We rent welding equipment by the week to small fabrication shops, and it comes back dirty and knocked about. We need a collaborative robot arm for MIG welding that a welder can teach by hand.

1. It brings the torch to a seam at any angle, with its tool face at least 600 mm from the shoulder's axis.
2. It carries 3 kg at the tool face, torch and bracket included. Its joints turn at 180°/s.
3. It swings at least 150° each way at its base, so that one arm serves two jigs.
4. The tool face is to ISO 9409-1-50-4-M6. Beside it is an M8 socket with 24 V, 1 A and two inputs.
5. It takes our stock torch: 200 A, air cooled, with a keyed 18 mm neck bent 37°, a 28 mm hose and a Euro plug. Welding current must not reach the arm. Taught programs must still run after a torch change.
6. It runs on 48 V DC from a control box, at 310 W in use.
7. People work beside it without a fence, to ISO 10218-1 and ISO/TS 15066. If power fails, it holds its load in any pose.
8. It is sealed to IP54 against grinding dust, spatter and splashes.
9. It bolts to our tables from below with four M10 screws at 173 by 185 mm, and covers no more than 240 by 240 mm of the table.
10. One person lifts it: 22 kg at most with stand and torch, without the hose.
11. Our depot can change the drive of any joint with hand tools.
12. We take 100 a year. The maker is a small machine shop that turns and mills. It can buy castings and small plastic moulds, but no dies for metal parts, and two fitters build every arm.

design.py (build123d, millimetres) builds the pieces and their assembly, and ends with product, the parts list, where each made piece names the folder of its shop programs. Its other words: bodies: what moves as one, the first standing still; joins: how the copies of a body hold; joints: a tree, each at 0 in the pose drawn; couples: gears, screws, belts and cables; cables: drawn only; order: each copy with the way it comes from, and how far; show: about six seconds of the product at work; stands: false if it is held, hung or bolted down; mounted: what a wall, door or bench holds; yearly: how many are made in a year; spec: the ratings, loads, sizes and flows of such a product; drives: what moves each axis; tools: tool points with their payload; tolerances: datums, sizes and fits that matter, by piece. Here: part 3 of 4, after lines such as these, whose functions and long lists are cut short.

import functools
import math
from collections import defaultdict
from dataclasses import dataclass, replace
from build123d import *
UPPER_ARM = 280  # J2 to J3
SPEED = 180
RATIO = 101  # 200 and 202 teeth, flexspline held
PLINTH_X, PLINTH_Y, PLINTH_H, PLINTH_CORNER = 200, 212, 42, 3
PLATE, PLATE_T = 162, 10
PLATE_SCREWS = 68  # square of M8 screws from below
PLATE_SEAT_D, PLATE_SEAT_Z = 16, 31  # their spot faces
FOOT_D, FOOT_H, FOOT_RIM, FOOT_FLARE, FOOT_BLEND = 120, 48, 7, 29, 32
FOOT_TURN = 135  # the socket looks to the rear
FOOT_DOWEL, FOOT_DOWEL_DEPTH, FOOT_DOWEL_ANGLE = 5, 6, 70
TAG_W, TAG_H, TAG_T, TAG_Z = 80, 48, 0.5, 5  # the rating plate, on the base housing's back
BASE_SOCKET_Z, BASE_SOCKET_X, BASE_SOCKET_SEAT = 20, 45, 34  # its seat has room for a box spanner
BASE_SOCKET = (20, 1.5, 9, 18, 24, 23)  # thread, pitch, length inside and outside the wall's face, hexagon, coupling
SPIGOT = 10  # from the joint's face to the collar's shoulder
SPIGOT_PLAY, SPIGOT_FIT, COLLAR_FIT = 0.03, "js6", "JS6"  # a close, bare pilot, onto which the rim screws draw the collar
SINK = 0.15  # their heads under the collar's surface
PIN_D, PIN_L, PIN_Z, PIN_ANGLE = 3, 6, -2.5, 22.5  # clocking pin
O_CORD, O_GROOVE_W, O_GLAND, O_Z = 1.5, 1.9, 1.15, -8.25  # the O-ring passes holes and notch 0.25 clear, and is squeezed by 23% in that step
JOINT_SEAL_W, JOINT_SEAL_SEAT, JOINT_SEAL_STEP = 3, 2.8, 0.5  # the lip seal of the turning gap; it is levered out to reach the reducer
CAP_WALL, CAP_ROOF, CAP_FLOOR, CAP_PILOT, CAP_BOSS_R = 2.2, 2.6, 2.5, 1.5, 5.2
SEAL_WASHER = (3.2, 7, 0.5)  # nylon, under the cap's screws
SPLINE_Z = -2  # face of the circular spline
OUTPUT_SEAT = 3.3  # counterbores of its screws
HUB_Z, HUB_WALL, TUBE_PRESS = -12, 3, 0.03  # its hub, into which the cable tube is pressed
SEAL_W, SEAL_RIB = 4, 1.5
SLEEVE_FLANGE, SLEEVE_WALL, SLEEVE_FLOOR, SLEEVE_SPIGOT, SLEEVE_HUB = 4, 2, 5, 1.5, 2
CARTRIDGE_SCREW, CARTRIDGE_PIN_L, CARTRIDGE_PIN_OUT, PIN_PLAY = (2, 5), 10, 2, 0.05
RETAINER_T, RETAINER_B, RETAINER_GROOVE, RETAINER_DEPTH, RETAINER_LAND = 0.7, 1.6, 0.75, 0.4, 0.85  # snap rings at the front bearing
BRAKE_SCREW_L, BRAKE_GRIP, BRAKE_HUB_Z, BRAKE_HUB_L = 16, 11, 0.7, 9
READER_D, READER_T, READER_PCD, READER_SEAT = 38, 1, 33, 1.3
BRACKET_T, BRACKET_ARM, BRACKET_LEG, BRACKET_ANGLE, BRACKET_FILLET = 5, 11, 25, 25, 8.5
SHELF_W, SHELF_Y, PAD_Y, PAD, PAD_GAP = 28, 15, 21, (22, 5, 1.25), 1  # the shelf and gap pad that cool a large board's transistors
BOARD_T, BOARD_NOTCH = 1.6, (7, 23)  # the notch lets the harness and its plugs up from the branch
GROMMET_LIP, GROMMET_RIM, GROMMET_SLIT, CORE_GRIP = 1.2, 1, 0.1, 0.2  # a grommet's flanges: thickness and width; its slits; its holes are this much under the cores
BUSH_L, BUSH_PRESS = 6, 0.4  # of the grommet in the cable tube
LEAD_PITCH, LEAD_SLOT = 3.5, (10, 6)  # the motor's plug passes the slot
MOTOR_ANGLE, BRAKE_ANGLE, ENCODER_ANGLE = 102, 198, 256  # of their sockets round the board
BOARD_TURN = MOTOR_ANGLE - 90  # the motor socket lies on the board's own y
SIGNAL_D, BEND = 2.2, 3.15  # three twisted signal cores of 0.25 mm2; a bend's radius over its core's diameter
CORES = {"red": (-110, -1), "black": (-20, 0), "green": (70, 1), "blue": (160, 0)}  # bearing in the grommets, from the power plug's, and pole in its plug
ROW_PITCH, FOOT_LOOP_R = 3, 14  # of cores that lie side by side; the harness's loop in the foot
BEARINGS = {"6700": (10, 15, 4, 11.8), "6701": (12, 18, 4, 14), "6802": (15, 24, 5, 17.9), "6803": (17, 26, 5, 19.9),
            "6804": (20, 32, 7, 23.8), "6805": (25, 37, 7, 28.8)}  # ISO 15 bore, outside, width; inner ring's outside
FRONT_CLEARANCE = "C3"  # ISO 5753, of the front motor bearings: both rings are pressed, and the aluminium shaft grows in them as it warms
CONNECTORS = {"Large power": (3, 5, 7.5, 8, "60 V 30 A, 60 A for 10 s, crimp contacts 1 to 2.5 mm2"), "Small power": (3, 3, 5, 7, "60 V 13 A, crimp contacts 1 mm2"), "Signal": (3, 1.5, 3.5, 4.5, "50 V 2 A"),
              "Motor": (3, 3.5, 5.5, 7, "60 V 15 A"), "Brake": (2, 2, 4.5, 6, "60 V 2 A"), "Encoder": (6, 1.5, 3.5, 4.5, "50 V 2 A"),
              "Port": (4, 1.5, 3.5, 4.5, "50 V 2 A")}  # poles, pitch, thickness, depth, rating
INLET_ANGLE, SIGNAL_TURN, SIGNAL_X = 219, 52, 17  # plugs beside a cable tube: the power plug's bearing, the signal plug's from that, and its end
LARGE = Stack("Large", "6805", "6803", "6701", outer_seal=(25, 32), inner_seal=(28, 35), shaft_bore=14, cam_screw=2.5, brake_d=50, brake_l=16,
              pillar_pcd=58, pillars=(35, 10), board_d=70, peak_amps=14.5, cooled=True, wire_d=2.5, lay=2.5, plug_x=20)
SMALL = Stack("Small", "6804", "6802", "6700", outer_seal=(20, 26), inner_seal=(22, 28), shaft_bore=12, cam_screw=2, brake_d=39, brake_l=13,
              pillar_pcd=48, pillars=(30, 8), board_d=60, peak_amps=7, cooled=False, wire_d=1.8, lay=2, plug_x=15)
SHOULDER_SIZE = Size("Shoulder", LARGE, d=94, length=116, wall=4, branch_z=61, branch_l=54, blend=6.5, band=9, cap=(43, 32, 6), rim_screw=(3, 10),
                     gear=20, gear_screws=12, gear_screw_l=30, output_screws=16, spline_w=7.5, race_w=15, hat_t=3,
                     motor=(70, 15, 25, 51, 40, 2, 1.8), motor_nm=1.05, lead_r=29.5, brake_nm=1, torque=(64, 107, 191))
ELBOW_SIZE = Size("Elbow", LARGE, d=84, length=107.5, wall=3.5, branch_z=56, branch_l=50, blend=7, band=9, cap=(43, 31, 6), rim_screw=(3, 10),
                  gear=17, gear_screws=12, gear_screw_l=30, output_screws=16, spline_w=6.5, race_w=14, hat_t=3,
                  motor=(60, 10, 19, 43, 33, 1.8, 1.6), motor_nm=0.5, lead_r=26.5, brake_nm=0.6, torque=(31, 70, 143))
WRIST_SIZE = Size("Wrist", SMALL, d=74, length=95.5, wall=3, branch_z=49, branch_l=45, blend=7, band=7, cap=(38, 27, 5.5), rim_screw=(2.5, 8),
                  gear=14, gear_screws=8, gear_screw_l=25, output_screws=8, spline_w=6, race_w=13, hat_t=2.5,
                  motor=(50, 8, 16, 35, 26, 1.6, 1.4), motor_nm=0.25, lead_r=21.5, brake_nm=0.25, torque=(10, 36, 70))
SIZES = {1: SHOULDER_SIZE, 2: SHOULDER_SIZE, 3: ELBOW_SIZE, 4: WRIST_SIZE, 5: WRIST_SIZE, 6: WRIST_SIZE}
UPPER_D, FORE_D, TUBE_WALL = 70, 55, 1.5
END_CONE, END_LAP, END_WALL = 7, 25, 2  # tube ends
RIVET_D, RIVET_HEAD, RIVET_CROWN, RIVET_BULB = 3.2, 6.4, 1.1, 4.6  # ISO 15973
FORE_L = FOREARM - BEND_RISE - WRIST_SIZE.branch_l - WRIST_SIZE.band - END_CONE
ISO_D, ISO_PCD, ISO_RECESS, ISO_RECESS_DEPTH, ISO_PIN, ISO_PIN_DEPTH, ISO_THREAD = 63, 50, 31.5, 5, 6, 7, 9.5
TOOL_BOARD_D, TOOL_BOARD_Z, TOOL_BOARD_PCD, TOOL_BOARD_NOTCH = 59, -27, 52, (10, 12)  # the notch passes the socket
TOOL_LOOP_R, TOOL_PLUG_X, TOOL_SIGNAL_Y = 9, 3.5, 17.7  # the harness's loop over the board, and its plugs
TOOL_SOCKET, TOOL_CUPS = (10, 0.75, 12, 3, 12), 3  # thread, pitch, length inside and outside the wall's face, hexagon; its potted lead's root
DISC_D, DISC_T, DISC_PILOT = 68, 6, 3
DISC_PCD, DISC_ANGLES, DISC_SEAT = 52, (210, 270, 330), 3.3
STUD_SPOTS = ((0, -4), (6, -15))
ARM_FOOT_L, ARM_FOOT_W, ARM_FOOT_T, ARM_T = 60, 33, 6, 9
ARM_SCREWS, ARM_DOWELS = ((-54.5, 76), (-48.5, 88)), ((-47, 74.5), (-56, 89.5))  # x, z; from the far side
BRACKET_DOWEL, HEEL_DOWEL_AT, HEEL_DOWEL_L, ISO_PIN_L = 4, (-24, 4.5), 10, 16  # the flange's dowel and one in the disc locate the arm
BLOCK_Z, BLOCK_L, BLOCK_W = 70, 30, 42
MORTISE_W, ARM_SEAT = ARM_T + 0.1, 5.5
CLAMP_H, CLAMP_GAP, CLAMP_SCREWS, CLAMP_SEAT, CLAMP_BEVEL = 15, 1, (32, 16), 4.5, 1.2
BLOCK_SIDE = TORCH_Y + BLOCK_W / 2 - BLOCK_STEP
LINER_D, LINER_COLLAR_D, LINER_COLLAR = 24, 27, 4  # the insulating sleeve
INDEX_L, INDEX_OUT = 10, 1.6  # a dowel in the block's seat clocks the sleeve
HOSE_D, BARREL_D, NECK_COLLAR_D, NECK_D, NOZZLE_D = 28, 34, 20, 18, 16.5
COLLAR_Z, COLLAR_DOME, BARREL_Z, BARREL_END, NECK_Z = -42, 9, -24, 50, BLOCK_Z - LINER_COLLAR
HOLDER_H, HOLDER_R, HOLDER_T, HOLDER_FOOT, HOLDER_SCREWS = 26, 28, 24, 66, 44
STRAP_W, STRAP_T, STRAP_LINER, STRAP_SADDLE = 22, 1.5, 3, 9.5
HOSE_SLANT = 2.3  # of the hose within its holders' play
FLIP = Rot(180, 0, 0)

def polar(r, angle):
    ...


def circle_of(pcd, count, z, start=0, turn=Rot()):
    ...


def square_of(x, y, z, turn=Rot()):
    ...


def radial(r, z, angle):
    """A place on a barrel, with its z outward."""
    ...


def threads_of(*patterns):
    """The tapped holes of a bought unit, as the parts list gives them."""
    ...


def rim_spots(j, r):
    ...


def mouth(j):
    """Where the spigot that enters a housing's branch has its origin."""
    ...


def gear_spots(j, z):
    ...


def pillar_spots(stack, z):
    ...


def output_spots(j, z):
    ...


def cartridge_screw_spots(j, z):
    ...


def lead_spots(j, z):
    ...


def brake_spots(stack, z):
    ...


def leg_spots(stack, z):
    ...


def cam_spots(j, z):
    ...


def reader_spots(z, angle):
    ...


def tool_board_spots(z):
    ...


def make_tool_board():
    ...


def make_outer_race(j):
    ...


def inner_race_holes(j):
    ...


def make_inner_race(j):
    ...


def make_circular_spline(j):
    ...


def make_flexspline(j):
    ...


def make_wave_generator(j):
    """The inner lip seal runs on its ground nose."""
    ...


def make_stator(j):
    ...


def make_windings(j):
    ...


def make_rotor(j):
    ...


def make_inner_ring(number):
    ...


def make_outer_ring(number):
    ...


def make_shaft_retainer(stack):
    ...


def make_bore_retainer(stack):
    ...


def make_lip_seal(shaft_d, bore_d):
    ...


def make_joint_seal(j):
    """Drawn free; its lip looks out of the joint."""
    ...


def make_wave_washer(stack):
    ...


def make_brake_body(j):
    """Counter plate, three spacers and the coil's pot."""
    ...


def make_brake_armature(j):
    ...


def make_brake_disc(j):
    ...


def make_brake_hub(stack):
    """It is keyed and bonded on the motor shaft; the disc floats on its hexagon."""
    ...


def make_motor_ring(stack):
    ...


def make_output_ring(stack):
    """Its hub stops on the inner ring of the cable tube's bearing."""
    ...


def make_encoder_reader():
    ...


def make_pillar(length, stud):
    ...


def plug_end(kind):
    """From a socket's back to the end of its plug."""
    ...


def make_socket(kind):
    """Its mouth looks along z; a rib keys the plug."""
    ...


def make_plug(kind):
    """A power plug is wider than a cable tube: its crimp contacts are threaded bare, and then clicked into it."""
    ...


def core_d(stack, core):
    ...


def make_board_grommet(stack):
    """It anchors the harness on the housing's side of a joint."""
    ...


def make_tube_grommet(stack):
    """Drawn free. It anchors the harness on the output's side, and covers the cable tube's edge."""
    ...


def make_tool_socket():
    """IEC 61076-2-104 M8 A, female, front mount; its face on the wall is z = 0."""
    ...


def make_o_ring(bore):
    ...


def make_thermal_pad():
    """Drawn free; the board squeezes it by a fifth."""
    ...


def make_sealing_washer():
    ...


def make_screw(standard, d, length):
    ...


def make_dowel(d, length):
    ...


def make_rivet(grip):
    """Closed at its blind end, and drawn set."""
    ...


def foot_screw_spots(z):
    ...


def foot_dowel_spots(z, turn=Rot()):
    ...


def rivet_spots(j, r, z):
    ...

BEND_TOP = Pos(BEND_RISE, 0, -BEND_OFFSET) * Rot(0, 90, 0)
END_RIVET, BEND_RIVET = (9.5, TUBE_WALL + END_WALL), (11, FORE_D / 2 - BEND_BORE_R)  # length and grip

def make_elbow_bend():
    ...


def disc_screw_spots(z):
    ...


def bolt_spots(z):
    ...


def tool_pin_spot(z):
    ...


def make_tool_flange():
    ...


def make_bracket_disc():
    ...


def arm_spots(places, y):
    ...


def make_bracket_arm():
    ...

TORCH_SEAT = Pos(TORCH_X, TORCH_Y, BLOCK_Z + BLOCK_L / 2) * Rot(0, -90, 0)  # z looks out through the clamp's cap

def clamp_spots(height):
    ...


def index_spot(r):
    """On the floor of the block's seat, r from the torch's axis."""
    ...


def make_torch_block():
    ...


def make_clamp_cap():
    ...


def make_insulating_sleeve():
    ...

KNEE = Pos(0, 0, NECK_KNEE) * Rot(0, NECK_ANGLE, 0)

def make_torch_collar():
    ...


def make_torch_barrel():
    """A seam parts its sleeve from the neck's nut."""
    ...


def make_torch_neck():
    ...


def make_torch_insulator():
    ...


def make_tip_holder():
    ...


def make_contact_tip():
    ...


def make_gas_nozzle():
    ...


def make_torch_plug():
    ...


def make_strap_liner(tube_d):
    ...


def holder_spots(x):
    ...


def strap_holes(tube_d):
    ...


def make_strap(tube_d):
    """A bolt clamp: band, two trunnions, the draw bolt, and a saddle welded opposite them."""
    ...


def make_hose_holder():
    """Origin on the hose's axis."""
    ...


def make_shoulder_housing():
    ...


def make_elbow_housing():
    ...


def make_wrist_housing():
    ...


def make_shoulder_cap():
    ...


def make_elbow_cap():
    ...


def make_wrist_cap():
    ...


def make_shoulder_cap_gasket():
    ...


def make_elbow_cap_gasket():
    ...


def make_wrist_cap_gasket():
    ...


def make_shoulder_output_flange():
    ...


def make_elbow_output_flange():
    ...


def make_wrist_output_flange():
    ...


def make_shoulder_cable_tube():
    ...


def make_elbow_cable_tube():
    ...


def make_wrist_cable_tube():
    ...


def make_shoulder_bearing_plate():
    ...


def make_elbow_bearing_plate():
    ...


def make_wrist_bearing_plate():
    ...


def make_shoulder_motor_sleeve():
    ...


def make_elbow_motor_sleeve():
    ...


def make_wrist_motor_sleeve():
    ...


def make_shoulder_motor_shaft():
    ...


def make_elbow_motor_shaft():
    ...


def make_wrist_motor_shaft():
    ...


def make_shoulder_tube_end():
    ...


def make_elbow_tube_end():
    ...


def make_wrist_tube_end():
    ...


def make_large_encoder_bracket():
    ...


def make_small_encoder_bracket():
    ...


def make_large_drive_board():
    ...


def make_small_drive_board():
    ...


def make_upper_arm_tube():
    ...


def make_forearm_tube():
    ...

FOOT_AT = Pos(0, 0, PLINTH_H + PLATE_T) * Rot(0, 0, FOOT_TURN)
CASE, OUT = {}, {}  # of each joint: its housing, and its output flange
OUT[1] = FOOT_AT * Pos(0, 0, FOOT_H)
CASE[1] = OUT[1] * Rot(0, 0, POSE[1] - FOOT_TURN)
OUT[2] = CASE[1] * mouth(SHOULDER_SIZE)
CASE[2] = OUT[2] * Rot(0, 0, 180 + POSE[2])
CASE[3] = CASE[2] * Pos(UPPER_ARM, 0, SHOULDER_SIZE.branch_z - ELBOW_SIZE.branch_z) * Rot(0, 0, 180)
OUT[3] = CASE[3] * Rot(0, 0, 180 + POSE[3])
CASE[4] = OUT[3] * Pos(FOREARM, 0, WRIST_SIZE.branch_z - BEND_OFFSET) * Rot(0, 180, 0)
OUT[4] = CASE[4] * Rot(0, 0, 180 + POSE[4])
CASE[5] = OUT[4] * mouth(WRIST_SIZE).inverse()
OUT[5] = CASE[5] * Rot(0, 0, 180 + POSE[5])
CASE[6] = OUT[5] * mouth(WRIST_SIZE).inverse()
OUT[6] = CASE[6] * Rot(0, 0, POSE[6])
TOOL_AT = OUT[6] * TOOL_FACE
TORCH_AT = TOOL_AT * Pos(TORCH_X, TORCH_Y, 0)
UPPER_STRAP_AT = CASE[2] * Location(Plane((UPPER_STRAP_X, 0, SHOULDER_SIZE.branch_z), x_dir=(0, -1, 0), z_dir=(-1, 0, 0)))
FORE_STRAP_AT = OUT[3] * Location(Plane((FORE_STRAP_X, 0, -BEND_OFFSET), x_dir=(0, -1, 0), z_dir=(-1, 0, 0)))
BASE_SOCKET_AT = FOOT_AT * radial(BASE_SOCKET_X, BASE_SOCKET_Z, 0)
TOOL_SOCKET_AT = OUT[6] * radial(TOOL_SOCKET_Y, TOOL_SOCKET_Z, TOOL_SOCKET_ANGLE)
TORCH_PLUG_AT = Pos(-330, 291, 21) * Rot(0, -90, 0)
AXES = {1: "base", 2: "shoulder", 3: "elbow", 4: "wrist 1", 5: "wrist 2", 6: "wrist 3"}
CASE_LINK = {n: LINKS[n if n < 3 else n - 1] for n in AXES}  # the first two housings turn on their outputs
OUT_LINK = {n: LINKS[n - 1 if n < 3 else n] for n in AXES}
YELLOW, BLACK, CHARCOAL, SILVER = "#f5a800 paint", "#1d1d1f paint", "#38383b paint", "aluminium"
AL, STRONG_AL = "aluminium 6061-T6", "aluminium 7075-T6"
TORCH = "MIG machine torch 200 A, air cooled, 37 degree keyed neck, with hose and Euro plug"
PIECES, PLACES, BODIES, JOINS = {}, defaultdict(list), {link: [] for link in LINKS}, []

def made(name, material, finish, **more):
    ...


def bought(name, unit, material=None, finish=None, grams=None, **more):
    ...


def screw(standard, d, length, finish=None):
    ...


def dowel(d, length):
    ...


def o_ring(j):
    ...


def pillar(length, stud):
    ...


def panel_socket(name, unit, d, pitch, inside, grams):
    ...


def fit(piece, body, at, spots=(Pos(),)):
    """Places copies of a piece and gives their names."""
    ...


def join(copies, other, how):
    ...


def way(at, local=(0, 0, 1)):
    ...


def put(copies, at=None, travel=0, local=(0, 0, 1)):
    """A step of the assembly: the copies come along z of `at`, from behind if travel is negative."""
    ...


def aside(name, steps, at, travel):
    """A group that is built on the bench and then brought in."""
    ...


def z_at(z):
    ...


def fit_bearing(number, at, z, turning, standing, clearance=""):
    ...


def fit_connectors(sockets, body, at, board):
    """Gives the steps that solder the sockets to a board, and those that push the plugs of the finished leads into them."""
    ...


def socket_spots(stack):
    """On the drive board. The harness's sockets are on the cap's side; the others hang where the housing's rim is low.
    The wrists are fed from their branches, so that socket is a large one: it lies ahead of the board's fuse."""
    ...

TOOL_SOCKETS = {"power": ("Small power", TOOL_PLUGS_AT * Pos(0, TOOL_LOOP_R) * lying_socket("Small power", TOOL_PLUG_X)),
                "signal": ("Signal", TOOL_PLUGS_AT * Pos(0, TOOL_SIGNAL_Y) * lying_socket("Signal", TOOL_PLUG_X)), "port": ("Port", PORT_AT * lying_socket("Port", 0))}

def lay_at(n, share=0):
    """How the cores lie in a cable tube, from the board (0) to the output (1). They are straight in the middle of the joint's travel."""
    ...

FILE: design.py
def build_joint(n):
    """Fills one housing with its drive; gives the steps on the bench, and those that plug in the harness from the branch and close the cap."""
    j, at, out, case, output, rotor = SIZES[n], CASE[n], OUT[n], CASE_LINK[n], OUT_LINK[n], f"{AXES[n]} rotor"
    s, tag = j.stack, f"J{n}"
    housing = fit(made(f"{j.name} housing", "aluminium A356", YELLOW), case, at)

    # motor
    motor = f"frameless torque motor {j.motor[0]} x {j.motor[1]}, bore {j.motor[4]}, {j.motor_nm} N m"
    grams = {70: (159, 103, 98), 60: (68, 70, 54), 50: (40, 43, 33)}[j.motor[0]]
    sleeve = fit(made(f"{j.name} motor sleeve", AL, SILVER), case, at)
    plate = fit(made(f"{j.name} bearing plate", AL, SILVER), case, at)
    shaft = fit(made(f"{j.name} motor shaft", STRONG_AL, "grey anodised aluminium"), rotor, at)
    stator = fit(bought(f"{j.name} stator", motor, "laminated silicon steel", "steel", grams[0]), case, at, z_at(j.stator_z))
    windings = fit(bought(f"{j.name} windings", motor, "copper, potted", "copper", grams[1]), case, at, z_at(j.stator_z))
    magnets = fit(bought(f"{j.name} rotor", motor, "steel ring with neodymium magnets", "nickel", grams[2]), rotor, at, z_at(j.stator_z))
    front, rear = fit_bearing(s.front, at, j.front_z, rotor, case, FRONT_CLEARANCE), fit_bearing(s.rear, at, j.rear_z, rotor, case)
    seal, inner_seal = [bought(f"{s.name} {side} lip seal", "lip seal G {} x {} x {}, NBR".format(*size, SEAL_W), "rubber NBR", "black rubber", 2) for side, size in (("outer", s.outer_seal), ("inner", s.inner_seal))]
    seal = fit(seal, case, at, z_at(j.seal_z))
    # The front bearing takes the wave generator's thrust both ways, 107 N at most; the rear one floats on the wave washer
    shaft_clip, bore_clip = [fit(bought(f"{s.name} {seat} retaining ring", f"light snap ring without lugs, for a {d} {seat}", "spring steel", "bright steel", 0.7, flexible=True), body, at, z_at(z))
                             for seat, d, body, z in (("shaft", BEARINGS[s.front][0], rotor, j.front_z - RETAINER_T), ("bore", BEARINGS[s.front][1], case, j.front_end))]
    cartridge_screws = fit(screw("ISO10642", *CARTRIDGE_SCREW), case, at, cartridge_screw_spots(j, j.plate_z + SINK))
    cartridge_pin = fit(dowel(PIN_D, CARTRIDGE_PIN_L), case, at, circle_of(j.gear_pcd, 1, j.plate_z - CARTRIDGE_PIN_OUT, 180))
    washer = fit(bought(f"{s.name} wave washer", f"wave spring washer for bearing {s.rear}, 40 N", "spring steel", "bright steel", 0.35, flexible=True), case, at, z_at(j.rear_z + BEARINGS[s.rear][2]))
    join(stator, sleeve, "glue")
    join(magnets, shaft, "glue")
    join(front[0] + rear[0], shaft, "press")
    join(front[1] + seal, plate, "press")
    join(plate + cartridge_pin, sleeve, "press")

    # brake
    brake = f"spring-applied hollow brake {j.brake_nm} N m, 24 V 6 W, {s.brake_d} x {s.brake_l}"
    grams = {50: (130, 23, 8, 6), 39: (52, 12, 4, 6)}[s.brake_d]
    pot = fit(bought(f"{j.name} brake body", brake, "mild steel S235", "zinc steel", grams[0]), case, at, z_at(j.brake_z))
    armature = fit(bought(f"{j.name} brake armature", brake, "mild steel S235", "grey steel", grams[1]), case, at, z_at(j.brake_z))
    disc = fit(bought(f"{j.name} brake disc", brake, "steel with friction linings", "black linings", grams[2]), rotor, at, z_at(j.brake_z))
    hub = fit(bought(f"{s.name} brake hub", f"hexagon hub for a {s.brake_d} brake, D bore {BEARINGS[s.rear][0]}", "steel C45", "blackened steel", grams[3]), rotor, at, z_at(j.brake_z + BRAKE_HUB_Z))
    brake_screws = fit(screw("ISO4762", 2.5, BRAKE_SCREW_L), case, at, brake_spots(s, j.brake_z + BRAKE_GRIP))
    join(hub, shaft, "glue")

    # reducer; its screwed faces have a film of flange sealant
    gear = "strain wave reducer, hat unit {}, 100 to 1, {} N m continuous, {} peak, {} momentary, with crossed roller bearing".format(j.gear, *j.torque)
    whole = {20: 810, 17: 570, 14: 410}[j.gear]
    outer_race = fit(bought(f"{j.name} crossed roller outer ring", gear, "bearing steel", "grey steel", round(0.4 * whole)), case, at)
    inner_race = fit(bought(f"{j.name} crossed roller inner ring", gear, "bearing steel", "bright steel", round(0.27 * whole), threads=threads_of(inner_race_holes(j))), output, out)
    spline = fit(bought(f"{j.name} circular spline", gear, "ductile iron", "grey steel", round(0.11 * whole)), output, out)
    hat = fit(bought(f"{j.name} flexspline", gear, "alloy steel", "bright steel", round(0.12 * whole)), case, at)
    cam = fit(bought(f"{j.name} wave generator", gear, "bearing steel", "bright steel", round(0.1 * whole)), rotor, at)
    gear_screws = fit(screw("ISO4762", 3, j.gear_screw_l), case, at, gear_spots(j, j.outer_z))
    cam_screws = fit(screw("ISO4762", s.cam_screw, 8), rotor, at, cam_spots(j, j.race_z - 3))

    # output
    joint_seal = f"thin-section rotary lip seal {2 * j.pilot_r:g} x {2 * (j.gear_r + JOINT_SEAL_STEP):g} x {JOINT_SEAL_W}, NBR on a steel ring, greased"
    joint_seal = fit(bought(f"{j.name} joint lip seal", joint_seal, "rubber NBR", "black rubber", 4), case, at, z_at(JOINT_SEAL_SEAT - JOINT_SEAL_W))
    flange = fit(made(f"{j.name} output flange", STRONG_AL, "grey anodised aluminium"), output, out)
    tube = fit(made(f"{j.name} cable tube", AL, SILVER), output, out)
    flange_screws = fit(screw("ISO4762", 3, 16), output, out, output_spots(j, OUTPUT_SEAT - SPIGOT))
    inner_seal = fit(inner_seal, output, out, [Pos(0, 0, SPLINE_Z) * FLIP])
    join(joint_seal, housing, "press")
    join(tube + inner_seal, flange, "press")

    # encoders
    top = j.bracket_z + BRACKET_T
    encoder = "absolute magnetic ring encoder 26, 19 bit, gap 0.2 to 1, 3.3 V"
    bracket = fit(made(f"{s.name} encoder bracket", AL, SILVER), case, at, z_at(j.deck_z))
    bracket_screws = fit(screw("ISO4762", 3, BRACKET_LEG + SLEEVE_FLOOR), case, at, leg_spots(s, j.deck_z + BRACKET_LEG))
    steady = fit_bearing(s.steady, at, j.steady_z, output, case)
    motor_ring = fit(bought(f"{s.name} motor encoder ring", f"magnetic code ring 26, bore {s.ring_bore}", "steel, magnetised face", "black", 6), rotor, at, z_at(j.motor_ring_z))
    output_ring = fit(bought(f"{s.name} output encoder ring", f"magnetic code ring 26 on a hub, D bore {s.tube_end}", "steel, magnetised face", "black", 7), output, out, z_at(j.output_ring_z))
    readers = fit(bought("Encoder reader", f"read head of the {encoder}", "FR4", "green plastic", 3), case, at, [Pos(0, 0, j.bracket_z) * FLIP, Pos(0, 0, top) * Rot(0, 0, 90)])
    reader_screws = fit(screw("ISO4762", 2, 4), case, at, [spot * FLIP for spot in reader_spots(j.bracket_z - READER_T, 0)] + reader_spots(top + READER_T, 90))
    join(motor_ring, shaft, "glue")
    join(output_ring + steady[0], tube, "glue")  # a weak retaining compound, so that they pull off for service

    # board and cap
    long_pillars = fit(pillar(s.pillars[0], SLEEVE_FLOOR), case, at, pillar_spots(s, j.deck_z))
    cap_pillars = fit(pillar(s.pillars[1], 6), case, at, pillar_spots(s, j.board_z + BOARD_T))
    board = fit(made(f"{s.name} drive board", "FR4", "green plastic"), case, at * Rot(0, 0, BOARD_TURN), z_at(j.board_z))
    sockets, plugs = fit_connectors(socket_spots(s), case, at * Pos(0, 0, j.board_z), board)
    grommet = "slit four-hole cable grommet for {}, cores {} and {}, EPDM"
    board_grommet, tube_grommet = [fit(bought(f"{s.name} {seat} grommet", grommet.format(hole, s.wire_d, SIGNAL_D), "rubber EPDM", "black rubber", 0.5), body, lay_at(n, share), z_at(z))
                                   for seat, hole, body, share, z in (("board", "a slot {} x {}".format(*s.board_slot), case, 0, j.board_z), ("tube", f"a bore of {s.tube_bore}", output, 1, HUB_Z))]
    join(tube_grommet, tube, "press")
    cooling = []
    if s.cooled:
        pad = bought("Thermal pad", "thermal gap pad {} x {} x {}, 3 W/mK, self-adhesive".format(*PAD), "silicone", "grey rubber", 0.3)
        pad = fit(pad, case, at * Rot(0, 0, BOARD_TURN), [Pos(0, PAD_Y, j.board_z - PAD_GAP)])
        join(pad, bracket, "glue")
        cooling.append(put(pad, at, 10))
    gasket = fit(made(f"{j.name} cap gasket", "foam", "black rubber"), case, at)  # self-adhesive closed-cell EPDM
    cap = fit(made(f"{j.name} cap", "PC-ABS V0", "#303033 plastic"), case, at)
    # The cap's screws are locked by a nylon patch and go in dry, once the pillars' threads have cured
    cap_screws = fit(screw("ISO7380", 3, 8, "blackened steel"), case, at, pillar_spots(s, j.post_z + CAP_FLOOR + SEAL_WASHER[2]))
    cap_washers = fit(bought("Sealing washer", "NYLON M3", finish="black plastic"), case, at, pillar_spots(s, j.post_z + CAP_FLOOR))
    join(gasket, housing, "glue")

    end_plate = aside(f"{tag} bearing plate", [put(plate), put(front[0] + front[1], at, 15), put(bore_clip, at, 10)], at, -35)
    cartridge = [put(sleeve), put(cartridge_pin, at, -12), put(stator + windings, at, -35), put(washer, at, -45),
                 *aside(f"{tag} rotor", [put(shaft), put(magnets, at, 60), put(rear[0] + rear[1], at, 35), *end_plate, put(shaft_clip, at, -25), put(seal, at, -25)], at, -65),
                 put(cartridge_screws, at, -25), put(hub, at, 25), put(pot + armature + disc, at, 25), put(brake_screws, at, 20), put(motor_ring, at, 10), put(long_pillars, at, 25)]
    bench = [put(housing), *aside(f"{tag} cartridge", cartridge, at, -100), put(outer_race + inner_race + spline + hat + cam, at, -30), put(gear_screws, at, -45), put(cam_screws, at, -20),
             put(joint_seal, at, -10),
             *aside(f"{tag} output", [put(flange), put(inner_seal, out, 12), put(tube, out, 20), *dress_spigot(j, output, out, flange)], at, -105), put(flange_screws, at, -25),
             *aside(f"{tag} encoders", [put(bracket), put(steady[0] + steady[1], at, 15), put(readers[:1], at, -25), put(readers[1:], at, 10),
                                        put(reader_screws[:2], at, -25), put(reader_screws[2:], at, 12)], at, 40), put(bracket_screws, at, 45),
             put(output_ring, at, 30), *cooling, *aside(f"{tag} board", [put(board), *sockets], at, 40), put(cap_pillars, at, 30), *plugs[4:],
             put(board_grommet, at, 15), put(tube_grommet, at, -15), *plugs[:2]]
    DRIVES.append({"joint": AXES[n], "by": stator + magnets, "rated": j.torque[0], "peak": j.torque[1], "speed": SPEED, "brake": True})
    COUPLES.append({"follows": rotor, "drive": AXES[n], "ratio": RATIO if n > 2 else -RATIO, "between": cam + spline, "unit": True})
    return bench, [*plugs[2:4], put(gasket, at, 60), put(cap, at, 60), put(cap_washers, at, 10), put(cap_screws, at, 15)]


def dress_spigot(j, body, at, spigot):
    """Its clocking pin and O-ring."""
    spot = radial(j.pilot_r - SPIGOT_PLAY / 2 - PIN_L / 2, PIN_Z, PIN_ANGLE)
    pin = fit(dowel(PIN_D, PIN_L), body, at, [spot])
    seal = fit(o_ring(j), body, at, z_at(O_Z))
    join(pin, spigot, "press")
    return [put(pin, at * spot, 8), put(seal, at, -5)]


def close_face(j, body, at):
    """The screws round a collar, and the band that is stretched over them."""
    steps = [put(fit(screw("ISO10642", *j.rim_screw), body, at, [spot]), at * spot, 14) for spot in rim_spots(j, j.collar_r - SINK)]
    band = fit(made(f"{j.name} band", "rubber NBR", "black rubber"), body, at, z_at(-j.band))
    return [*steps, {"put": band, "in_place": "opened"}]  # the band is endless: it waits, stretched, on the barrel and is rolled into its seat


def hose_holder(name, tube, tube_d, body, at):
    """Steps that slide a bolt clamp on a tube and screw the holder to it."""
    unit = f"bolt clamp {tube_d} x {STRAP_W}, rubber lined, with tapped saddle"
    liner = fit(bought(f"{name} clamp liner", unit, "rubber EPDM", "black rubber", 16), body, at)
    strap = fit(bought(f"{name} band clamp", unit, "stainless steel 304", "stainless steel", 125, threads=threads_of(strap_holes(tube_d))), body, at)
    holder = fit(bought("Hose holder", "conduit holder NW 23 with sliding insert", "PA6", "#29292b plastic", 55), body, hose_axis(at, tube_d))
    screws = fit(screw("ISO4762", 4, 10), body, at, holder_spots(tube_d / 2 + STRAP_SADDLE + 5))
    join(liner, tube, "clamp")
    return [put(liner + strap, at, -130), put(holder, at, 10, (1, 0, 0)), put(screws, at, 15, (1, 0, 0))]


def hose_axis(strap_at, tube_d):
    return strap_at * Pos(tube_d / 2 + STRAP_SADDLE + HOLDER_H, 0, 0)

def build_stand():
    floor = Pos()
    plinth = fit(made("Plinth", "cast iron", "#d9a018 paint"), "frame", floor)
    plate = fit(made("Mounting plate", "mild steel S235", "grey steel"), "frame", floor, z_at(PLINTH_H))
    plate_screws = fit(screw("ISO4762", 8, 20), "frame", floor, square_of(PLATE_SCREWS, PLATE_SCREWS, PLATE_SEAT_Z, FLIP))
    dowels = fit(dowel(FOOT_DOWEL, 14), "frame", FOOT_AT, foot_dowel_spots(-PLATE_T))
    foot = fit(made("Foot", AL, CHARCOAL), "frame", FOOT_AT)
    foot_screws = fit(screw("ISO4762", 6, 16, "zinc steel"), "frame", FOOT_AT, foot_screw_spots(FOOT_RIM))
    socket = fit(panel_socket("Base socket", "circular hybrid connector M23, 2 + PE + 3 signal poles, panel socket M20 x 1.5 with leads, 60 V 30 A, 60 A for 10 s", *BASE_SOCKET[:3], 50), "frame", BASE_SOCKET_AT)
    join(dowels, plate, "press")
    return [put(plinth), put(plate, floor, 10), put(plate_screws, floor, -55), put(dowels, floor, 15), put(foot, floor, 15), put(foot_screws, floor, 50), put(socket, BASE_SOCKET_AT, 30)]


def rivet_lap(j, tube_d, body, at, length):
    """The two rivets through a tube and the lap whose shoulder is at `at`."""
    rivet = bought(f"Blind rivet {RIVET_D}x{length}", f"blind rivet {RIVET_D} x {length}, dome, closed end, aluminium, ISO 15973", "aluminium AlMg3.5", "black", 0.4, set=True)
    return [put(fit(rivet, body, at, [spot]), at * spot, 12) for spot in rivet_spots(j, tube_d / 2, 0)]


def tube_end(j, tube_d, body, at, tube):
    end = fit(made(f"{j.name} tube end", AL, BLACK), body, at)
    join(end, tube, "glue")
    return [put(end, at, -35), *rivet_lap(j, tube_d, body, at * Pos(0, 0, END_CONE), END_RIVET[0]), *dress_spigot(j, body, at, end)]


def build_tool():
    """Steps for the tool flange on the bench, and for the torch on the flange."""
    at, board_at = TOOL_AT, OUT[6] * Pos(0, 0, TOOL_BOARD_Z)
    flange = fit(made("Tool flange", AL, CHARCOAL), "tool", OUT[6])
    board = fit(made("Tool board", "FR4", "green plastic"), "tool", board_at)
    sockets, plugs = fit_connectors(TOOL_SOCKETS, "tool", board_at, board)
    board_screws = fit(screw("ISO4762", 2.5, 6), "tool", board_at, tool_board_spots(BOARD_T))
    socket = fit(panel_socket("Tool socket", "circular connector M8 A, 4 pins, panel, front mount, with leads, 30 V, 3 A", *TOOL_SOCKET[:3], 7), "tool", TOOL_SOCKET_AT)
    pin = fit(dowel(ISO_PIN, ISO_PIN_L), "tool", at, [tool_pin_spot(-ISO_PIN_DEPTH)])  # m6 in H7, shut in by the bracket's foot
    heel, index = [fit(dowel(BRACKET_DOWEL, length), "tool", at, [spot]) for length, spot in ((HEEL_DOWEL_L, Pos(*HEEL_DOWEL_AT)), (INDEX_L, index_spot(LINER_D / 2 - INDEX_OUT + INDEX_L)))]
    arm_dowels = fit(dowel(BRACKET_DOWEL, 30), "tool", at, [spot * FLIP for spot in arm_spots(ARM_DOWELS, BLOCK_SIDE)])
    disc, arm, block, cap = [fit(made(name, alloy, SILVER), "tool", at) for name, alloy in (("Bracket disc", AL), ("Bracket arm", STRONG_AL), ("Torch block", AL), ("Clamp cap", AL))]
    disc_screws = fit(screw("ISO4762", 3, 8, "blackened steel"), "tool", at, disc_screw_spots(DISC_T - DISC_SEAT))
    studs = fit(screw("ISO7380", 4, 5, "chrome"), "tool", at, [Pos(x, y, DISC_T) for x, y in STUD_SPOTS])
    bolts = fit(screw("ISO4017", 6, 20, "blackened steel"), "tool", at, bolt_spots(DISC_T + ARM_FOOT_T))
    arm_screws = fit(screw("ISO4762", 5, 25), "tool", at, arm_spots(ARM_SCREWS, BLOCK_SIDE - ARM_SEAT))
    cap_screws = fit(screw("ISO4762", 4, 20), "tool", at, clamp_spots(CLAMP_H - CLAMP_SEAT))
    sleeve = fit(made("Insulating sleeve", "phenolic laminate", "#b9b4a6 plastic"), "tool", TORCH_AT * Rot(0, 0, 180), z_at(BLOCK_Z))
    neck, barrel, collar = [fit(bought(name, TORCH, *rest), "tool", TORCH_AT) for name, *rest in
                            (("Torch neck", "copper in a steel jacket", "chrome", 190), ("Torch barrel", "PA6-GF30 on brass", "black plastic", 230), ("Torch collar", "PA6", "light grey plastic", 25))]
    head = [fit(bought(name, TORCH, *rest), "tool", TORCH_AT * KNEE)[0] for name, *rest in
            (("Torch insulator", "glass-epoxy", "black plastic", 15), ("Tip holder", "brass", "brass", 45), ("Contact tip", "copper", "copper", 7), ("Gas nozzle", "copper, nickel plated", "nickel", 40))]
    plug = fit(bought("Torch plug", "Euro plug of the torch hose", "brass in PA6", "black plastic", 180), "frame", TORCH_PLUG_AT)
    join(block + cap, sleeve, "clamp")
    join(sleeve, neck, "glue")
    join(heel, disc, "press")
    join(index, block, "press")
    join(arm_dowels, arm, "press")
    bench = [put(flange), put(socket, TOOL_SOCKET_AT, 16), *aside("tool board", [put(board), *sockets], board_at, 30), put(board_screws, board_at, 35), *plugs]
    # The neck unscrews from the barrel to take the sleeve; the torch's own threads are left out
    torch = [put(pin, at, 10), *aside("disc", [put(disc), put(heel, at, 10)], at, 15), put(disc_screws, at, 15), put(studs, at, 10), put(arm, at, 10), put(bolts, at, 25),
             *aside("block", [put(block), put(index, at * TORCH_SEAT, 20)], at, 25), put(arm_dowels, at, 35, (0, 1, 0)), put(arm_screws, at, 35, (0, 1, 0)),
             *aside("torch", [put(neck + head), put(sleeve, at, -40), put(barrel + collar, at, -15)], at * TORCH_SEAT, 25), put(cap, at * TORCH_SEAT, 20), put(cap_screws, at * TORCH_SEAT, 30), put(plug, Pos(), 10)]
    return bench, torch


def build_arm():
    """The whole order of assembly, from the plinth outward."""
    bench, caps = zip(*[build_joint(n) for n in AXES])
    big, mid, small = SHOULDER_SIZE, ELBOW_SIZE, WRIST_SIZE
    root, tip, wrist = CASE[2] * mouth(big), CASE[3] * mouth(mid), CASE[4] * mouth(small)
    upper = fit(made("Upper arm tube", "aluminium 6063-T6", BLACK), "upper arm", root, z_at(END_CONE))
    upper_arm = [put(upper), *hose_holder("Upper arm", upper, UPPER_D, "upper arm", UPPER_STRAP_AT),
                 *tube_end(big, UPPER_D, "upper arm", root, upper), *tube_end(mid, UPPER_D, "upper arm", tip, upper)]
    bend = fit(made("Elbow bend", "aluminium A356", YELLOW), "forearm", OUT[3])
    fore = fit(made("Forearm tube", "aluminium 6063-T6", BLACK), "forearm", OUT[3] * BEND_TOP)
    join(fore, bend, "glue")
    forearm = [put(bend), put(fore, OUT[3] * BEND_TOP, 30), *rivet_lap(small, FORE_D, "forearm", OUT[3] * BEND_TOP, BEND_RIVET[0]),
               *hose_holder("Forearm", fore, FORE_D, "forearm", FORE_STRAP_AT), *tube_end(small, FORE_D, "forearm", wrist, fore)]
    flange, torch = build_tool()
    rating_plate = fit(made("Rating plate", "aluminium 1050-H14", SILVER), "turret", CASE[1], z_at(TAG_Z))
    join(rating_plate, ["Shoulder housing-1"], "glue")
    return [*build_stand(),
            *aside("J1", bench[0], OUT[1], 20), *close_face(big, "frame", OUT[1]),
            *aside("J2", bench[1], OUT[2], 20), *close_face(big, "turret", OUT[2]),
            *aside("upper arm", upper_arm, root, 20), *close_face(big, "upper arm", root),
            *aside("J3", bench[2], tip, -20), *close_face(mid, "upper arm", tip),
            *aside("forearm", forearm, OUT[3], -20), *close_face(mid, "forearm", OUT[3]),
            *aside("J4", bench[3], wrist, -20), *close_face(small, "forearm", wrist),
            *aside("J5", bench[4], OUT[4], -20), *close_face(small, OUT_LINK[4], OUT[4]),
            *aside("J6", bench[5], OUT[5], -20), *close_face(small, OUT_LINK[5], OUT[5]),
            *aside("tool flange", flange, OUT[6], -20), *close_face(small, "tool", OUT[6]),
            *[step for cap in caps for step in cap], put(rating_plate, CASE[1], 20, (-1, 0, 0)), *torch]


DRIVES, COUPLES = [], []
ORDER = build_arm()


# ================================================================== wiring
def via(body, at, point, heading):
    return [body, (at * Pos(*point)).position, way(at, heading)]


def backward(points):
    return [[body, point, -heading] for body, point, heading in points[::-1]]


def from_plug(body, at, kind, across):
    return via(body, at, (0, across, plug_end(kind)), (0, 0, 1))


def from_board(n, use, across):
    kind, spot = socket_spots(SIZES[n].stack)[use]
    return from_plug(CASE_LINK[n], CASE[n] * Pos(0, 0, SIZES[n].board_z) * spot, kind, across)


def in_arcs(points):
    """Puts between each two points the one where the two arcs that join them meet."""
    course = points[:1]
    for (body, start, out), (_, end, into), point in zip(points, points[1:], points[1:]):
        chord, both = end - start, out + into
        leg = chord.dot(chord) / (chord.dot(both) + math.sqrt(chord.dot(both) ** 2 + (4 - both.dot(both)) * chord.dot(chord)))
        course += [[body, (start + end + (out - into) * leg) / 2, (chord - both * leg).normalized()], point]
    return course


def plug_for(core):
    return "signal" if core == "blue" else "power"


def pole(core, kind):
    return CORES[core][1] * CONNECTORS[kind][1]


def through_tube(n, core):
    """A core from its plug, in an arch to the board's grommet, and down the cable tube to the other one. Only this length twists; it is laid with 1 of slack."""
    j, body, s = SIZES[n], CASE_LINK[n], SIZES[n].stack
    plug, bend, top = from_board(n, f"tube {plug_for(core)}", pole(core, f"{s.name} power")), BEND * core_d(s, core), j.board_z + BOARD_T / 2
    hole, end = Vector(polar(s.lay, CORES[core][0])), (lay_at(n).inverse() * Pos(plug[1])).position
    outward = (Vector(end.X, end.Y) - hole).normalized()
    arch = [plug, via(body, lay_at(n), hole + outward * bend + (0, 0, top + bend), -outward), via(body, lay_at(n), hole + (0, 0, top), (0, 0, -1))]
    twist = [(body, 0, j.board_z - GROMMET_LIP), (body, 0.5, j.board_z / 2), (OUT_LINK[n], 1, HUB_Z + BUSH_L), (OUT_LINK[n], 1, HUB_Z)]
    return in_arcs(arch) + [via(link, lay_at(n, share), hole + (0, 0, z), (0, 0, -1)) for link, share, z in twist]


def in_row(core):
    """Its place in the row in which the cores pass each other."""
    return ROW_PITCH * (("black", "red", "green", "blue").index(core) - 1)


def through_branch(n, stack, core):
    """A core from its plug on the board, down through the board's notch, to where it lies in the grommet of a joint on the branch."""
    j, body, at = SIZES[n], CASE_LINK[n], CASE[n]
    plug, bend = from_board(n, f"branch {plug_for(core)}", pole(core, "Large power")), BEND * max(stack.wire_d, SIGNAL_D)
    (down, y), hub = polar(stack.lay, INLET_ANGLE + 180 + CORES[core][0]), j.branch_l + j.band + HUB_Z
    sweep_r = bend + stack.lay
    top, foot = (at.inverse() * Pos(plug[1])).position + (bend, 0, -bend), Vector(hub - sweep_r - down, y, j.branch_z + sweep_r)
    slope = Vector(foot.X - top.X, foot.Y - top.Y) * 1.8 + (0, 0, foot.Z - top.Z)
    crossing = [((top + foot) / 2 + (in_row(core) + down / 2, 0, 0), slope)] if plug_for(core) == "power" else []
    return in_arcs([plug, *[via(body, at, *point) for point in ((top, (0, 0, -1)), *crossing, (foot, (0, 0, -1)), ((hub, y, j.branch_z - down), (1, 0, 0)))]])


def foot_loop(core):
    """From the base joint round the foot to the base socket; the loop lets the joint be lifted."""
    x, y = polar(LARGE.lay, INLET_ANGLE - FOOT_TURN + CORES[core][0])
    z, r, slant = BASE_SOCKET_Z - x, FOOT_LOOP_R, y / math.sqrt(2)
    points = [((x, y, FOOT_H + HUB_Z), (0, 0, -1)), ((-r, y, z), (-1, 0, 0)), ((y - 2 * r, r, z), (0, 1, 0)), ((-r, 2 * r - y, z), (1, 0, 0)),
              ((r / 2 - slant, r - slant, z), (1, -1, 0)), ((BASE_SOCKET_X - BASE_SOCKET[2], -y, z), (1, 0, 0))]
    return in_arcs([via("frame", FOOT_AT, *point) for point in points])


def tool_loop(core):
    """From the last joint, side by side round the tool flange, to the tool board; the loop lets it be plugged in before the flange is closed."""
    (kind, spot), (x, y), bend = TOOL_SOCKETS[plug_for(core)], polar(SMALL.lay, CORES[core][0]), BEND * core_d(SMALL, core)
    r, centre, ahead, z = TOOL_LOOP_R + (list(CORES).index(core) - 1) * ROW_PITCH, -TOOL_LOOP_R, TOOL_LOOP_R, HUB_Z - bend
    outward, slant = Vector(ahead - x, centre + r - y).normalized(), r / math.sqrt(2)
    points = [((x, y, HUB_Z), (0, 0, -1)), (outward * bend + (x, y, z), outward), ((ahead + slant, centre + slant, z), (1, -1, 0)), ((ahead, centre - r, z), (-1, 0, 0)),
              ((0, centre - r, z), (-1, 0, 0)), ((-r, centre, z), (0, 1, 0))]
    return in_arcs([via("tool", lay_at(6, 1), *point) for point in points] + backward([from_plug("tool", OUT[6] * Pos(0, 0, TOOL_BOARD_Z) * spot, kind, pole(core, kind))]))


def harness(core):
    """The seven sections of a core, each with its diameter. A bow in each arm tube is the slack for plugging."""
    upper_bow = via("upper arm", CASE[2], (UPPER_ARM / 2, 28, SHOULDER_SIZE.branch_z + in_row(core)), (1, 0, 0))
    x, y = polar(LARGE.lay, INLET_ANGLE + 180 + CORES[core][0])
    fore_bow = [via("forearm", OUT[3] * BEND_TOP, (bow - x, y, z), (0, 0, 1)) for bow, z in ((0, 0), (20, FORE_L / 2))]
    large = [through_tube(1, core)[:-1] + foot_loop(core),
             through_tube(2, core)[:-1] + backward(through_branch(1, LARGE, core)),
             through_branch(2, LARGE, core) + [upper_bow] + backward(through_branch(3, LARGE, core)),
             through_tube(3, core) + fore_bow + backward(through_branch(4, LARGE, core))]
    small = [through_tube(n, core)[:-1] + backward(through_branch(n + 1, SMALL, core)) for n in (4, 5)] + [through_tube(6, core)[:-1] + tool_loop(core)]
    return [(core_d(stack, core), section) for stack, sections in ((LARGE, large), (SMALL, small)) for section in sections]


def leads(n):
    """Motor phases, brake leads and encoder ribbons of one joint."""
    j, body, cables = SIZES[n], CASE_LINK[n], []
    for k, spot, colour in zip((-1, 0, 1), lead_spots(j, 0), ("yellow", "brown", "white")):
        points = [via(body, CASE[n] * spot, (0, 0, z), (0, 0, 1)) for z in (j.winding_z, j.brake_z + 1)]
        cables.append({"d": j.motor[6], "finish": f"{colour} plastic", "through": points + backward([from_board(n, "motor", k * LEAD_PITCH)])})
    for k in (-1, 1):
        start = via(body, CASE[n] * Rot(0, 0, BRAKE_ANGLE), (j.stack.brake_d / 2, k, j.brake_z + 9), (1, 0, 0.5))
        cables.append({"d": 1, "finish": "orange plastic", "through": [start, *backward([from_board(n, "brake", k)])]})
    at = CASE[n] * Rot(0, 0, ENCODER_ANGLE)
    for k, z in ((-2, j.bracket_z - READER_T / 2 - 0.1), (2, j.bracket_z + BRACKET_T + READER_T / 2 + 0.1)):
        start = via(body, at, (*polar(READER_D / 2, -62), z), (1, -0.3, 0))
        cables.append({"d": 0.8, "finish": "grey plastic", "through": [start, *backward([from_board(n, "encoder", k)])]})
    return cables


def tool_lead():
    """Four cores of 0.25 mm2, which come with the socket; their plug passes its thread's bore."""
    kind, spot = TOOL_SOCKETS["port"]
    return {"d": SIGNAL_D, "finish": "grey plastic", "through": [from_plug("tool", OUT[6] * Pos(0, 0, TOOL_BOARD_Z) * spot, kind, 0), via("tool", TOOL_SOCKET_AT, (0, 0, -TOOL_SOCKET[2] - TOOL_CUPS), (0, 0, 1))]}


def torch_hose():
    holders = [via(body, hose_axis(at, d) * Rot(-HOSE_SLANT, 0, 0), (0, 0, z), (0, 0, 1))
               for body, at, d in (("forearm", FORE_STRAP_AT, FORE_D), ("upper arm", UPPER_STRAP_AT, UPPER_D)) for z in (-HOLDER_T / 8, HOLDER_T / 8)]
    return {"d": HOSE_D, "finish": "black rubber", "through": [
        via("tool", TORCH_AT, (0, 0, COLLAR_Z), (0, 0, -1)), via("forearm", OUT[3], (432, -82, 34), (-0.6, -0.55, -0.58)), via("forearm", OUT[3], (310, -92, -57), (-0.9, 0.25, -0.3)), *holders,
        via("upper arm", CASE[2], (0, -68, 72), (-1, 0.2, 0.2)), via("frame", Pos(), (30, 275, 75), (-0.25, 0.65, -0.7)), via("frame", Pos(), (-90, 312, HOSE_D / 2 + 1), (-1, -0.1, 0)),
        via("frame", TORCH_PLUG_AT, (0, 0, 0), (0, 0, 1))]}


def hinge(name, on, moves, n, **more):
    return {"name": name, "type": "hinge", "on": on, "moves": moves, "at": (CASE[n] * Pos(0, 0, SIZES[n].race_z + SIZES[n].race_w / 2)).position, "axis": way(CASE[n]), **more}


def pilot_tolerances():
    """The limits of size of the spigots and collars, each named at a point between two rim screws."""
    def limits(j, r, size, at=Pos()):
        return {"features": [{"at": (at * radial(r, j.rim_z, -PIN_ANGLE)).position, "size": size}]}

    spigots = {f"{j.name} {piece}": limits(j, j.pilot_r - SPIGOT_PLAY / 2, SPIGOT_FIT) for j in SIZES.values() for piece in ("output flange", "tube end")}
    collars = [*[(f"{j.name} housing", j, mouth(j)) for j in SIZES.values()],
               ("Foot", SHOULDER_SIZE, Pos(0, 0, FOOT_H)), ("Elbow bend", ELBOW_SIZE, Pos()), ("Tool flange", WRIST_SIZE, Pos())]
    return spigots | {piece: limits(j, j.pilot_r, COLLAR_FIT, at) for piece, j, at in collars}


def copies(piece, part):
    return [at * part for at in PLACES[piece]]


if __name__ == "__main__":
    assembly = Compound(children=[
        *copies("Shoulder housing", make_shoulder_housing()),  # Shoulder housing
        *copies("Shoulder motor sleeve", make_shoulder_motor_sleeve()),  # Shoulder motor sleeve
        *copies("Shoulder bearing plate", make_shoulder_bearing_plate()),  # Shoulder bearing plate
        *copies("Shoulder motor shaft", make_shoulder_motor_shaft()),  # Shoulder motor shaft
        *copies("Shoulder stator", make_stator(SHOULDER_SIZE)),  # Shoulder stator
        *copies("Shoulder windings", make_windings(SHOULDER_SIZE)),  # Shoulder windings
        *copies("Shoulder rotor", make_rotor(SHOULDER_SIZE)),  # Shoulder rotor
        *copies("Bearing 6805 inner ring", make_inner_ring("6805")),  # Bearing 6805 inner ring
        *copies("Bearing 6805 outer ring", make_outer_ring("6805")),  # Bearing 6805 outer ring
        *copies("Bearing 6803 inner ring", make_inner_ring("6803")),  # Bearing 6803 inner ring
        *copies("Bearing 6803 outer ring", make_outer_ring("6803")),  # Bearing 6803 outer ring
        *copies("Large outer lip seal", make_lip_seal(*LARGE.outer_seal)),  # Large outer lip seal
        *copies("Large shaft retaining ring", make_shaft_retainer(LARGE)),  # Large shaft retaining ring
        *copies("Large bore retaining ring", make_bore_retainer(LARGE)),  # Large bore retaining ring
        *copies("Sunk screw M2x5", make_screw("ISO10642", 2, 5)),  # Sunk screw M2x5
        *copies("Dowel 3x10", make_dowel(3, 10)),  # Dowel 3x10
        *copies("Large wave washer", make_wave_washer(LARGE)),  # Large wave washer
        *copies("Shoulder brake body", make_brake_body(SHOULDER_SIZE)),  # Shoulder brake body
        *copies("Shoulder brake armature", make_brake_armature(SHOULDER_SIZE)),  # Shoulder brake armature
        *copies("Shoulder brake disc", make_brake_disc(SHOULDER_SIZE)),  # Shoulder brake disc
        *copies("Large brake hub", make_brake_hub(LARGE)),  # Large brake hub
        *copies("Cap screw M2.5x16", make_screw("ISO4762", 2.5, 16)),  # Cap screw M2.5x16
        *copies("Shoulder crossed roller outer ring", make_outer_race(SHOULDER_SIZE)),  # Shoulder crossed roller outer ring
        *copies("Shoulder crossed roller inner ring", make_inner_race(SHOULDER_SIZE)),  # Shoulder crossed roller inner ring
        *copies("Shoulder circular spline", make_circular_spline(SHOULDER_SIZE)),  # Shoulder circular spline
        *copies("Shoulder flexspline", make_flexspline(SHOULDER_SIZE)),  # Shoulder flexspline
        *copies("Shoulder wave generator", make_wave_generator(SHOULDER_SIZE)),  # Shoulder wave generator
        *copies("Cap screw M3x30", make_screw("ISO4762", 3, 30)),  # Cap screw M3x30
        *copies("Cap screw M2.5x8", make_screw("ISO4762", 2.5, 8)),  # Cap screw M2.5x8
        *copies("Shoulder joint lip seal", make_joint_seal(SHOULDER_SIZE)),  # Shoulder joint lip seal
        *copies("Shoulder output flange", make_shoulder_output_flange()),  # Shoulder output flange
        *copies("Shoulder cable tube", make_shoulder_cable_tube()),  # Shoulder cable tube
        *copies("Cap screw M3x16", make_screw("ISO4762", 3, 16)),  # Cap screw M3x16
        *copies("Shoulder O-ring", make_o_ring(SHOULDER_SIZE.o_ring_bore)),  # Shoulder O-ring
        *copies("Large inner lip seal", make_lip_seal(*LARGE.inner_seal)),  # Large inner lip seal
        *copies("Large encoder bracket", make_large_encoder_bracket()),  # Large encoder bracket
        *copies("Bearing 6701 inner ring", make_inner_ring("6701")),  # Bearing 6701 inner ring
        *copies("Bearing 6701 outer ring", make_outer_ring("6701")),  # Bearing 6701 outer ring
        *copies("Large motor encoder ring", make_motor_ring(LARGE)),  # Large motor encoder ring
        *copies("Large output encoder ring", make_output_ring(LARGE)),  # Large output encoder ring
        *copies("Encoder reader", make_encoder_reader()),  # Encoder reader
        *copies("Cap screw M2x4", make_screw("ISO4762", 2, 4)),  # Cap screw M2x4
        *copies("Large board grommet", make_board_grommet(LARGE)),  # Large board grommet
        *copies("Large tube grommet", make_tube_grommet(LARGE)),  # Large tube grommet
        *copies("Pillar 35+5", make_pillar(35, 5)),  # Pillar 35+5
        *copies("Pillar 10+6", make_pillar(10, 6)),  # Pillar 10+6
        *copies("Large drive board", make_large_drive_board()),  # Large drive board
        *copies("Large power socket", make_socket("Large power")),  # Large power socket
        *copies("Large power plug", make_plug("Large power")),  # Large power plug
        *copies("Signal socket", make_socket("Signal")),  # Signal socket
        *copies("Signal plug", make_plug("Signal")),  # Signal plug
        *copies("Motor socket", make_socket("Motor")),  # Motor socket
        *copies("Motor plug", make_plug("Motor")),  # Motor plug
        *copies("Brake socket", make_socket("Brake")),  # Brake socket
        *copies("Brake plug", make_plug("Brake")),  # Brake plug
        *copies("Encoder socket", make_socket("Encoder")),  # Encoder socket
        *copies("Encoder plug", make_plug("Encoder")),  # Encoder plug
        *copies("Thermal pad", make_thermal_pad()),  # Thermal pad
        *copies("Shoulder cap gasket", make_shoulder_cap_gasket()),  # Shoulder cap gasket
        *copies("Shoulder cap", make_shoulder_cap()),  # Shoulder cap
        *copies("Button screw M3x8", make_screw("ISO7380", 3, 8)),  # Button screw M3x8
        *copies("Sealing washer", make_sealing_washer()),  # Sealing washer
        *copies("Dowel 3x6", make_dowel(3, 6)),  # Dowel 3x6
        *copies("Elbow housing", make_elbow_housing()),  # Elbow housing
        *copies("Elbow motor sleeve", make_elbow_motor_sleeve()),  # Elbow motor sleeve
        *copies("Elbow bearing plate", make_elbow_bearing_plate()),  # Elbow bearing plate
        *copies("Elbow motor shaft", make_elbow_motor_shaft()),  # Elbow motor shaft
        *copies("Elbow stator", make_stator(ELBOW_SIZE)),  # Elbow stator
        *copies("Elbow windings", make_windings(ELBOW_SIZE)),  # Elbow windings
        *copies("Elbow rotor", make_rotor(ELBOW_SIZE)),  # Elbow rotor
        *copies("Elbow brake body", make_brake_body(ELBOW_SIZE)),  # Elbow brake body
        *copies("Elbow brake armature", make_brake_armature(ELBOW_SIZE)),  # Elbow brake armature
        *copies("Elbow brake disc", make_brake_disc(ELBOW_SIZE)),  # Elbow brake disc
        *copies("Elbow crossed roller outer ring", make_outer_race(ELBOW_SIZE)),  # Elbow crossed roller outer ring
        *copies("Elbow crossed roller inner ring", make_inner_race(ELBOW_SIZE)),  # Elbow crossed roller inner ring
        *copies("Elbow circular spline", make_circular_spline(ELBOW_SIZE)),  # Elbow circular spline
        *copies("Elbow flexspline", make_flexspline(ELBOW_SIZE)),  # Elbow flexspline
        *copies("Elbow wave generator", make_wave_generator(ELBOW_SIZE)),  # Elbow wave generator
        *copies("Elbow joint lip seal", make_joint_seal(ELBOW_SIZE)),  # Elbow joint lip seal
        *copies("Elbow output flange", make_elbow_output_flange()),  # Elbow output flange
        *copies("Elbow cable tube", make_elbow_cable_tube()),  # Elbow cable tube
        *copies("Elbow O-ring", make_o_ring(ELBOW_SIZE.o_ring_bore)),  # Elbow O-ring
        *copies("Elbow cap gasket", make_elbow_cap_gasket()),  # Elbow cap gasket
        *copies("Elbow cap", make_elbow_cap()),  # Elbow cap
        *copies("Wrist housing", make_wrist_housing()),  # Wrist housing
        *copies("Wrist motor sleeve", make_wrist_motor_sleeve()),  # Wrist motor sleeve
        *copies("Wrist bearing plate", make_wrist_bearing_plate()),  # Wrist bearing plate
        *copies("Wrist motor shaft", make_wrist_motor_shaft()),  # Wrist motor shaft
        *copies("Wrist stator", make_stator(WRIST_SIZE)),  # Wrist stator
        *copies("Wrist windings", make_windings(WRIST_SIZE)),  # Wrist windings
        *copies("Wrist rotor", make_rotor(WRIST_SIZE)),  # Wrist rotor
        *copies("Bearing 6804 inner ring", make_inner_ring("6804")),  # Bearing 6804 inner ring
        *copies("Bearing 6804 outer ring", make_outer_ring("6804")),  # Bearing 6804 outer ring
        *copies("Bearing 6802 inner ring", make_inner_ring("6802")),  # Bearing 6802 inner ring
        *copies("Bearing 6802 outer ring", make_outer_ring("6802")),  # Bearing 6802 outer ring
        *copies("Small outer lip seal", make_lip_seal(*SMALL.outer_seal)),  # Small outer lip seal
        *copies("Small shaft retaining ring", make_shaft_retainer(SMALL)),  # Small shaft retaining ring
        *copies("Small bore retaining ring", make_bore_retainer(SMALL)),  # Small bore retaining ring
        *copies("Small wave washer", make_wave_washer(SMALL)),  # Small wave washer
        *copies("Wrist brake body", make_brake_body(WRIST_SIZE)),  # Wrist brake body
        *copies("Wrist brake armature", make_brake_armature(WRIST_SIZE)),  # Wrist brake armature
        *copies("Wrist brake disc", make_brake_disc(WRIST_SIZE)),  # Wrist brake disc
        *copies("Small brake hub", make_brake_hub(SMALL)),  # Small brake hub
        *copies("Wrist crossed roller outer ring", make_outer_race(WRIST_SIZE)),  # Wrist crossed roller outer ring
        *copies("Wrist crossed roller inner ring", make_inner_race(WRIST_SIZE)),  # Wrist crossed roller inner ring
        *copies("Wrist circular spline", make_circular_spline(WRIST_SIZE)),  # Wrist circular spline
        *copies("Wrist flexspline", make_flexspline(WRIST_SIZE)),  # Wrist flexspline
        *copies("Wrist wave generator", make_wave_generator(WRIST_SIZE)),  # Wrist wave generator
        *copies("Cap screw M3x25", make_screw("ISO4762", 3, 25)),  # Cap screw M3x25
        *copies("Cap screw M2x8", make_screw("ISO4762", 2, 8)),  # Cap screw M2x8
        *copies("Wrist joint lip seal", make_joint_seal(WRIST_SIZE)),  # Wrist joint lip seal
        *copies("Wrist output flange", make_wrist_output_flange()),  # Wrist output flange
        *copies("Wrist cable tube", make_wrist_cable_tube()),  # Wrist cable tube
        *copies("Wrist O-ring", make_o_ring(WRIST_SIZE.o_ring_bore)),  # Wrist O-ring
        *copies("Small inner lip seal", make_lip_seal(*SMALL.inner_seal)),  # Small inner lip seal
        *copies("Small encoder bracket", make_small_encoder_bracket()),  # Small encoder bracket
        *copies("Bearing 6700 inner ring", make_inner_ring("6700")),  # Bearing 6700 inner ring
        *copies("Bearing 6700 outer ring", make_outer_ring("6700")),  # Bearing 6700 outer ring
        *copies("Small motor encoder ring", make_motor_ring(SMALL)),  # Small motor encoder ring
        *copies("Small output encoder ring", make_output_ring(SMALL)),  # Small output encoder ring
        *copies("Small board grommet", make_board_grommet(SMALL)),  # Small board grommet
        *copies("Small tube grommet", make_tube_grommet(SMALL)),  # Small tube grommet
        *copies("Pillar 30+5", make_pillar(30, 5)),  # Pillar 30+5
        *copies("Pillar 8+6", make_pillar(8, 6)),  # Pillar 8+6
        *copies("Small drive board", make_small_drive_board()),  # Small drive board
        *copies("Small power socket", make_socket("Small power")),  # Small power socket
        *copies("Small power plug", make_plug("Small power")),  # Small power plug
        *copies("Wrist cap gasket", make_wrist_cap_gasket()),  # Wrist cap gasket
        *copies("Wrist cap", make_wrist_cap()),  # Wrist cap
        *copies("Upper arm tube", make_upper_arm_tube()),  # Upper arm tube
        *copies("Upper arm clamp liner", make_strap_liner(UPPER_D)),  # Upper arm clamp liner
        *copies("Upper arm band clamp", make_strap(UPPER_D)),  # Upper arm band clamp
        *copies("Hose holder", make_hose_holder()),  # Hose holder
        *copies("Cap screw M4x10", make_screw("ISO4762", 4, 10)),  # Cap screw M4x10
        *copies("Shoulder tube end", make_shoulder_tube_end()),  # Shoulder tube end
        *copies("Elbow tube end", make_elbow_tube_end()),  # Elbow tube end
        *copies("Elbow bend", make_elbow_bend()),  # Elbow bend
        *copies("Forearm tube", make_forearm_tube()),  # Forearm tube
        *copies("Forearm clamp liner", make_strap_liner(FORE_D)),  # Forearm clamp liner
        *copies("Forearm band clamp", make_strap(FORE_D)),  # Forearm band clamp
        *copies("Wrist tube end", make_wrist_tube_end()),  # Wrist tube end
        *copies("Blind rivet 3.2x9.5", make_rivet(END_RIVET[1])),  # Blind rivet 3.2x9.5
        *copies("Blind rivet 3.2x11", make_rivet(BEND_RIVET[1])),  # Blind rivet 3.2x11
        *copies("Tool flange", make_tool_flange()),  # Tool flange
        *copies("Tool board", make_tool_board()),  # Tool board
        *copies("Port socket", make_socket("Port")),  # Port socket
        *copies("Port plug", make_plug("Port")),  # Port plug
        *copies("Cap screw M2.5x6", make_screw("ISO4762", 2.5, 6)),  # Cap screw M2.5x6
        *copies("Tool socket", make_tool_socket()),  # Tool socket
        *copies("Dowel 6x16", make_dowel(6, 16)),  # Dowel 6x16
        *copies("Dowel 4x10", make_dowel(4, 10)),  # Dowel 4x10
        *copies("Dowel 4x30", make_dowel(4, 30)),  # Dowel 4x30

        *copies("Bracket disc", make_bracket_disc()),  # Bracket disc
        *copies("Bracket arm", make_bracket_arm()),  # Bracket arm
        *copies("Torch block", make_torch_block()),  # Torch block
        *copies("Clamp cap", make_clamp_cap()),  # Clamp cap
        *copies("Cap screw M3x8", make_screw("ISO4762", 3, 8)),  # Cap screw M3x8
        *copies("Button screw M4x5", make_screw("ISO7380", 4, 5)),  # Button screw M4x5
        *copies("Hex bolt M6x20", make_screw("ISO4017", 6, 20)),  # Hex bolt M6x20
        *copies("Cap screw M5x25", make_screw("ISO4762", 5, 25)),  # Cap screw M5x25
        *copies("Cap screw M4x20", make_screw("ISO4762", 4, 20)),  # Cap screw M4x20
        *copies("Insulating sleeve", make_insulating_sleeve()),  # Insulating sleeve
        *copies("Torch neck", make_torch_neck()),  # Torch neck
        *copies("Torch barrel", make_torch_barrel()),  # Torch barrel
        *copies("Torch collar", make_torch_collar()),  # Torch collar
        *copies("Torch insulator", make_torch_insulator()),  # Torch insulator
        *copies("Tip holder", make_tip_holder()),  # Tip holder
        *copies("Contact tip", make_contact_tip()),  # Contact tip
        *copies("Gas nozzle", make_gas_nozzle()),  # Gas nozzle
        *copies("Torch plug", make_torch_plug()),  # Torch plug
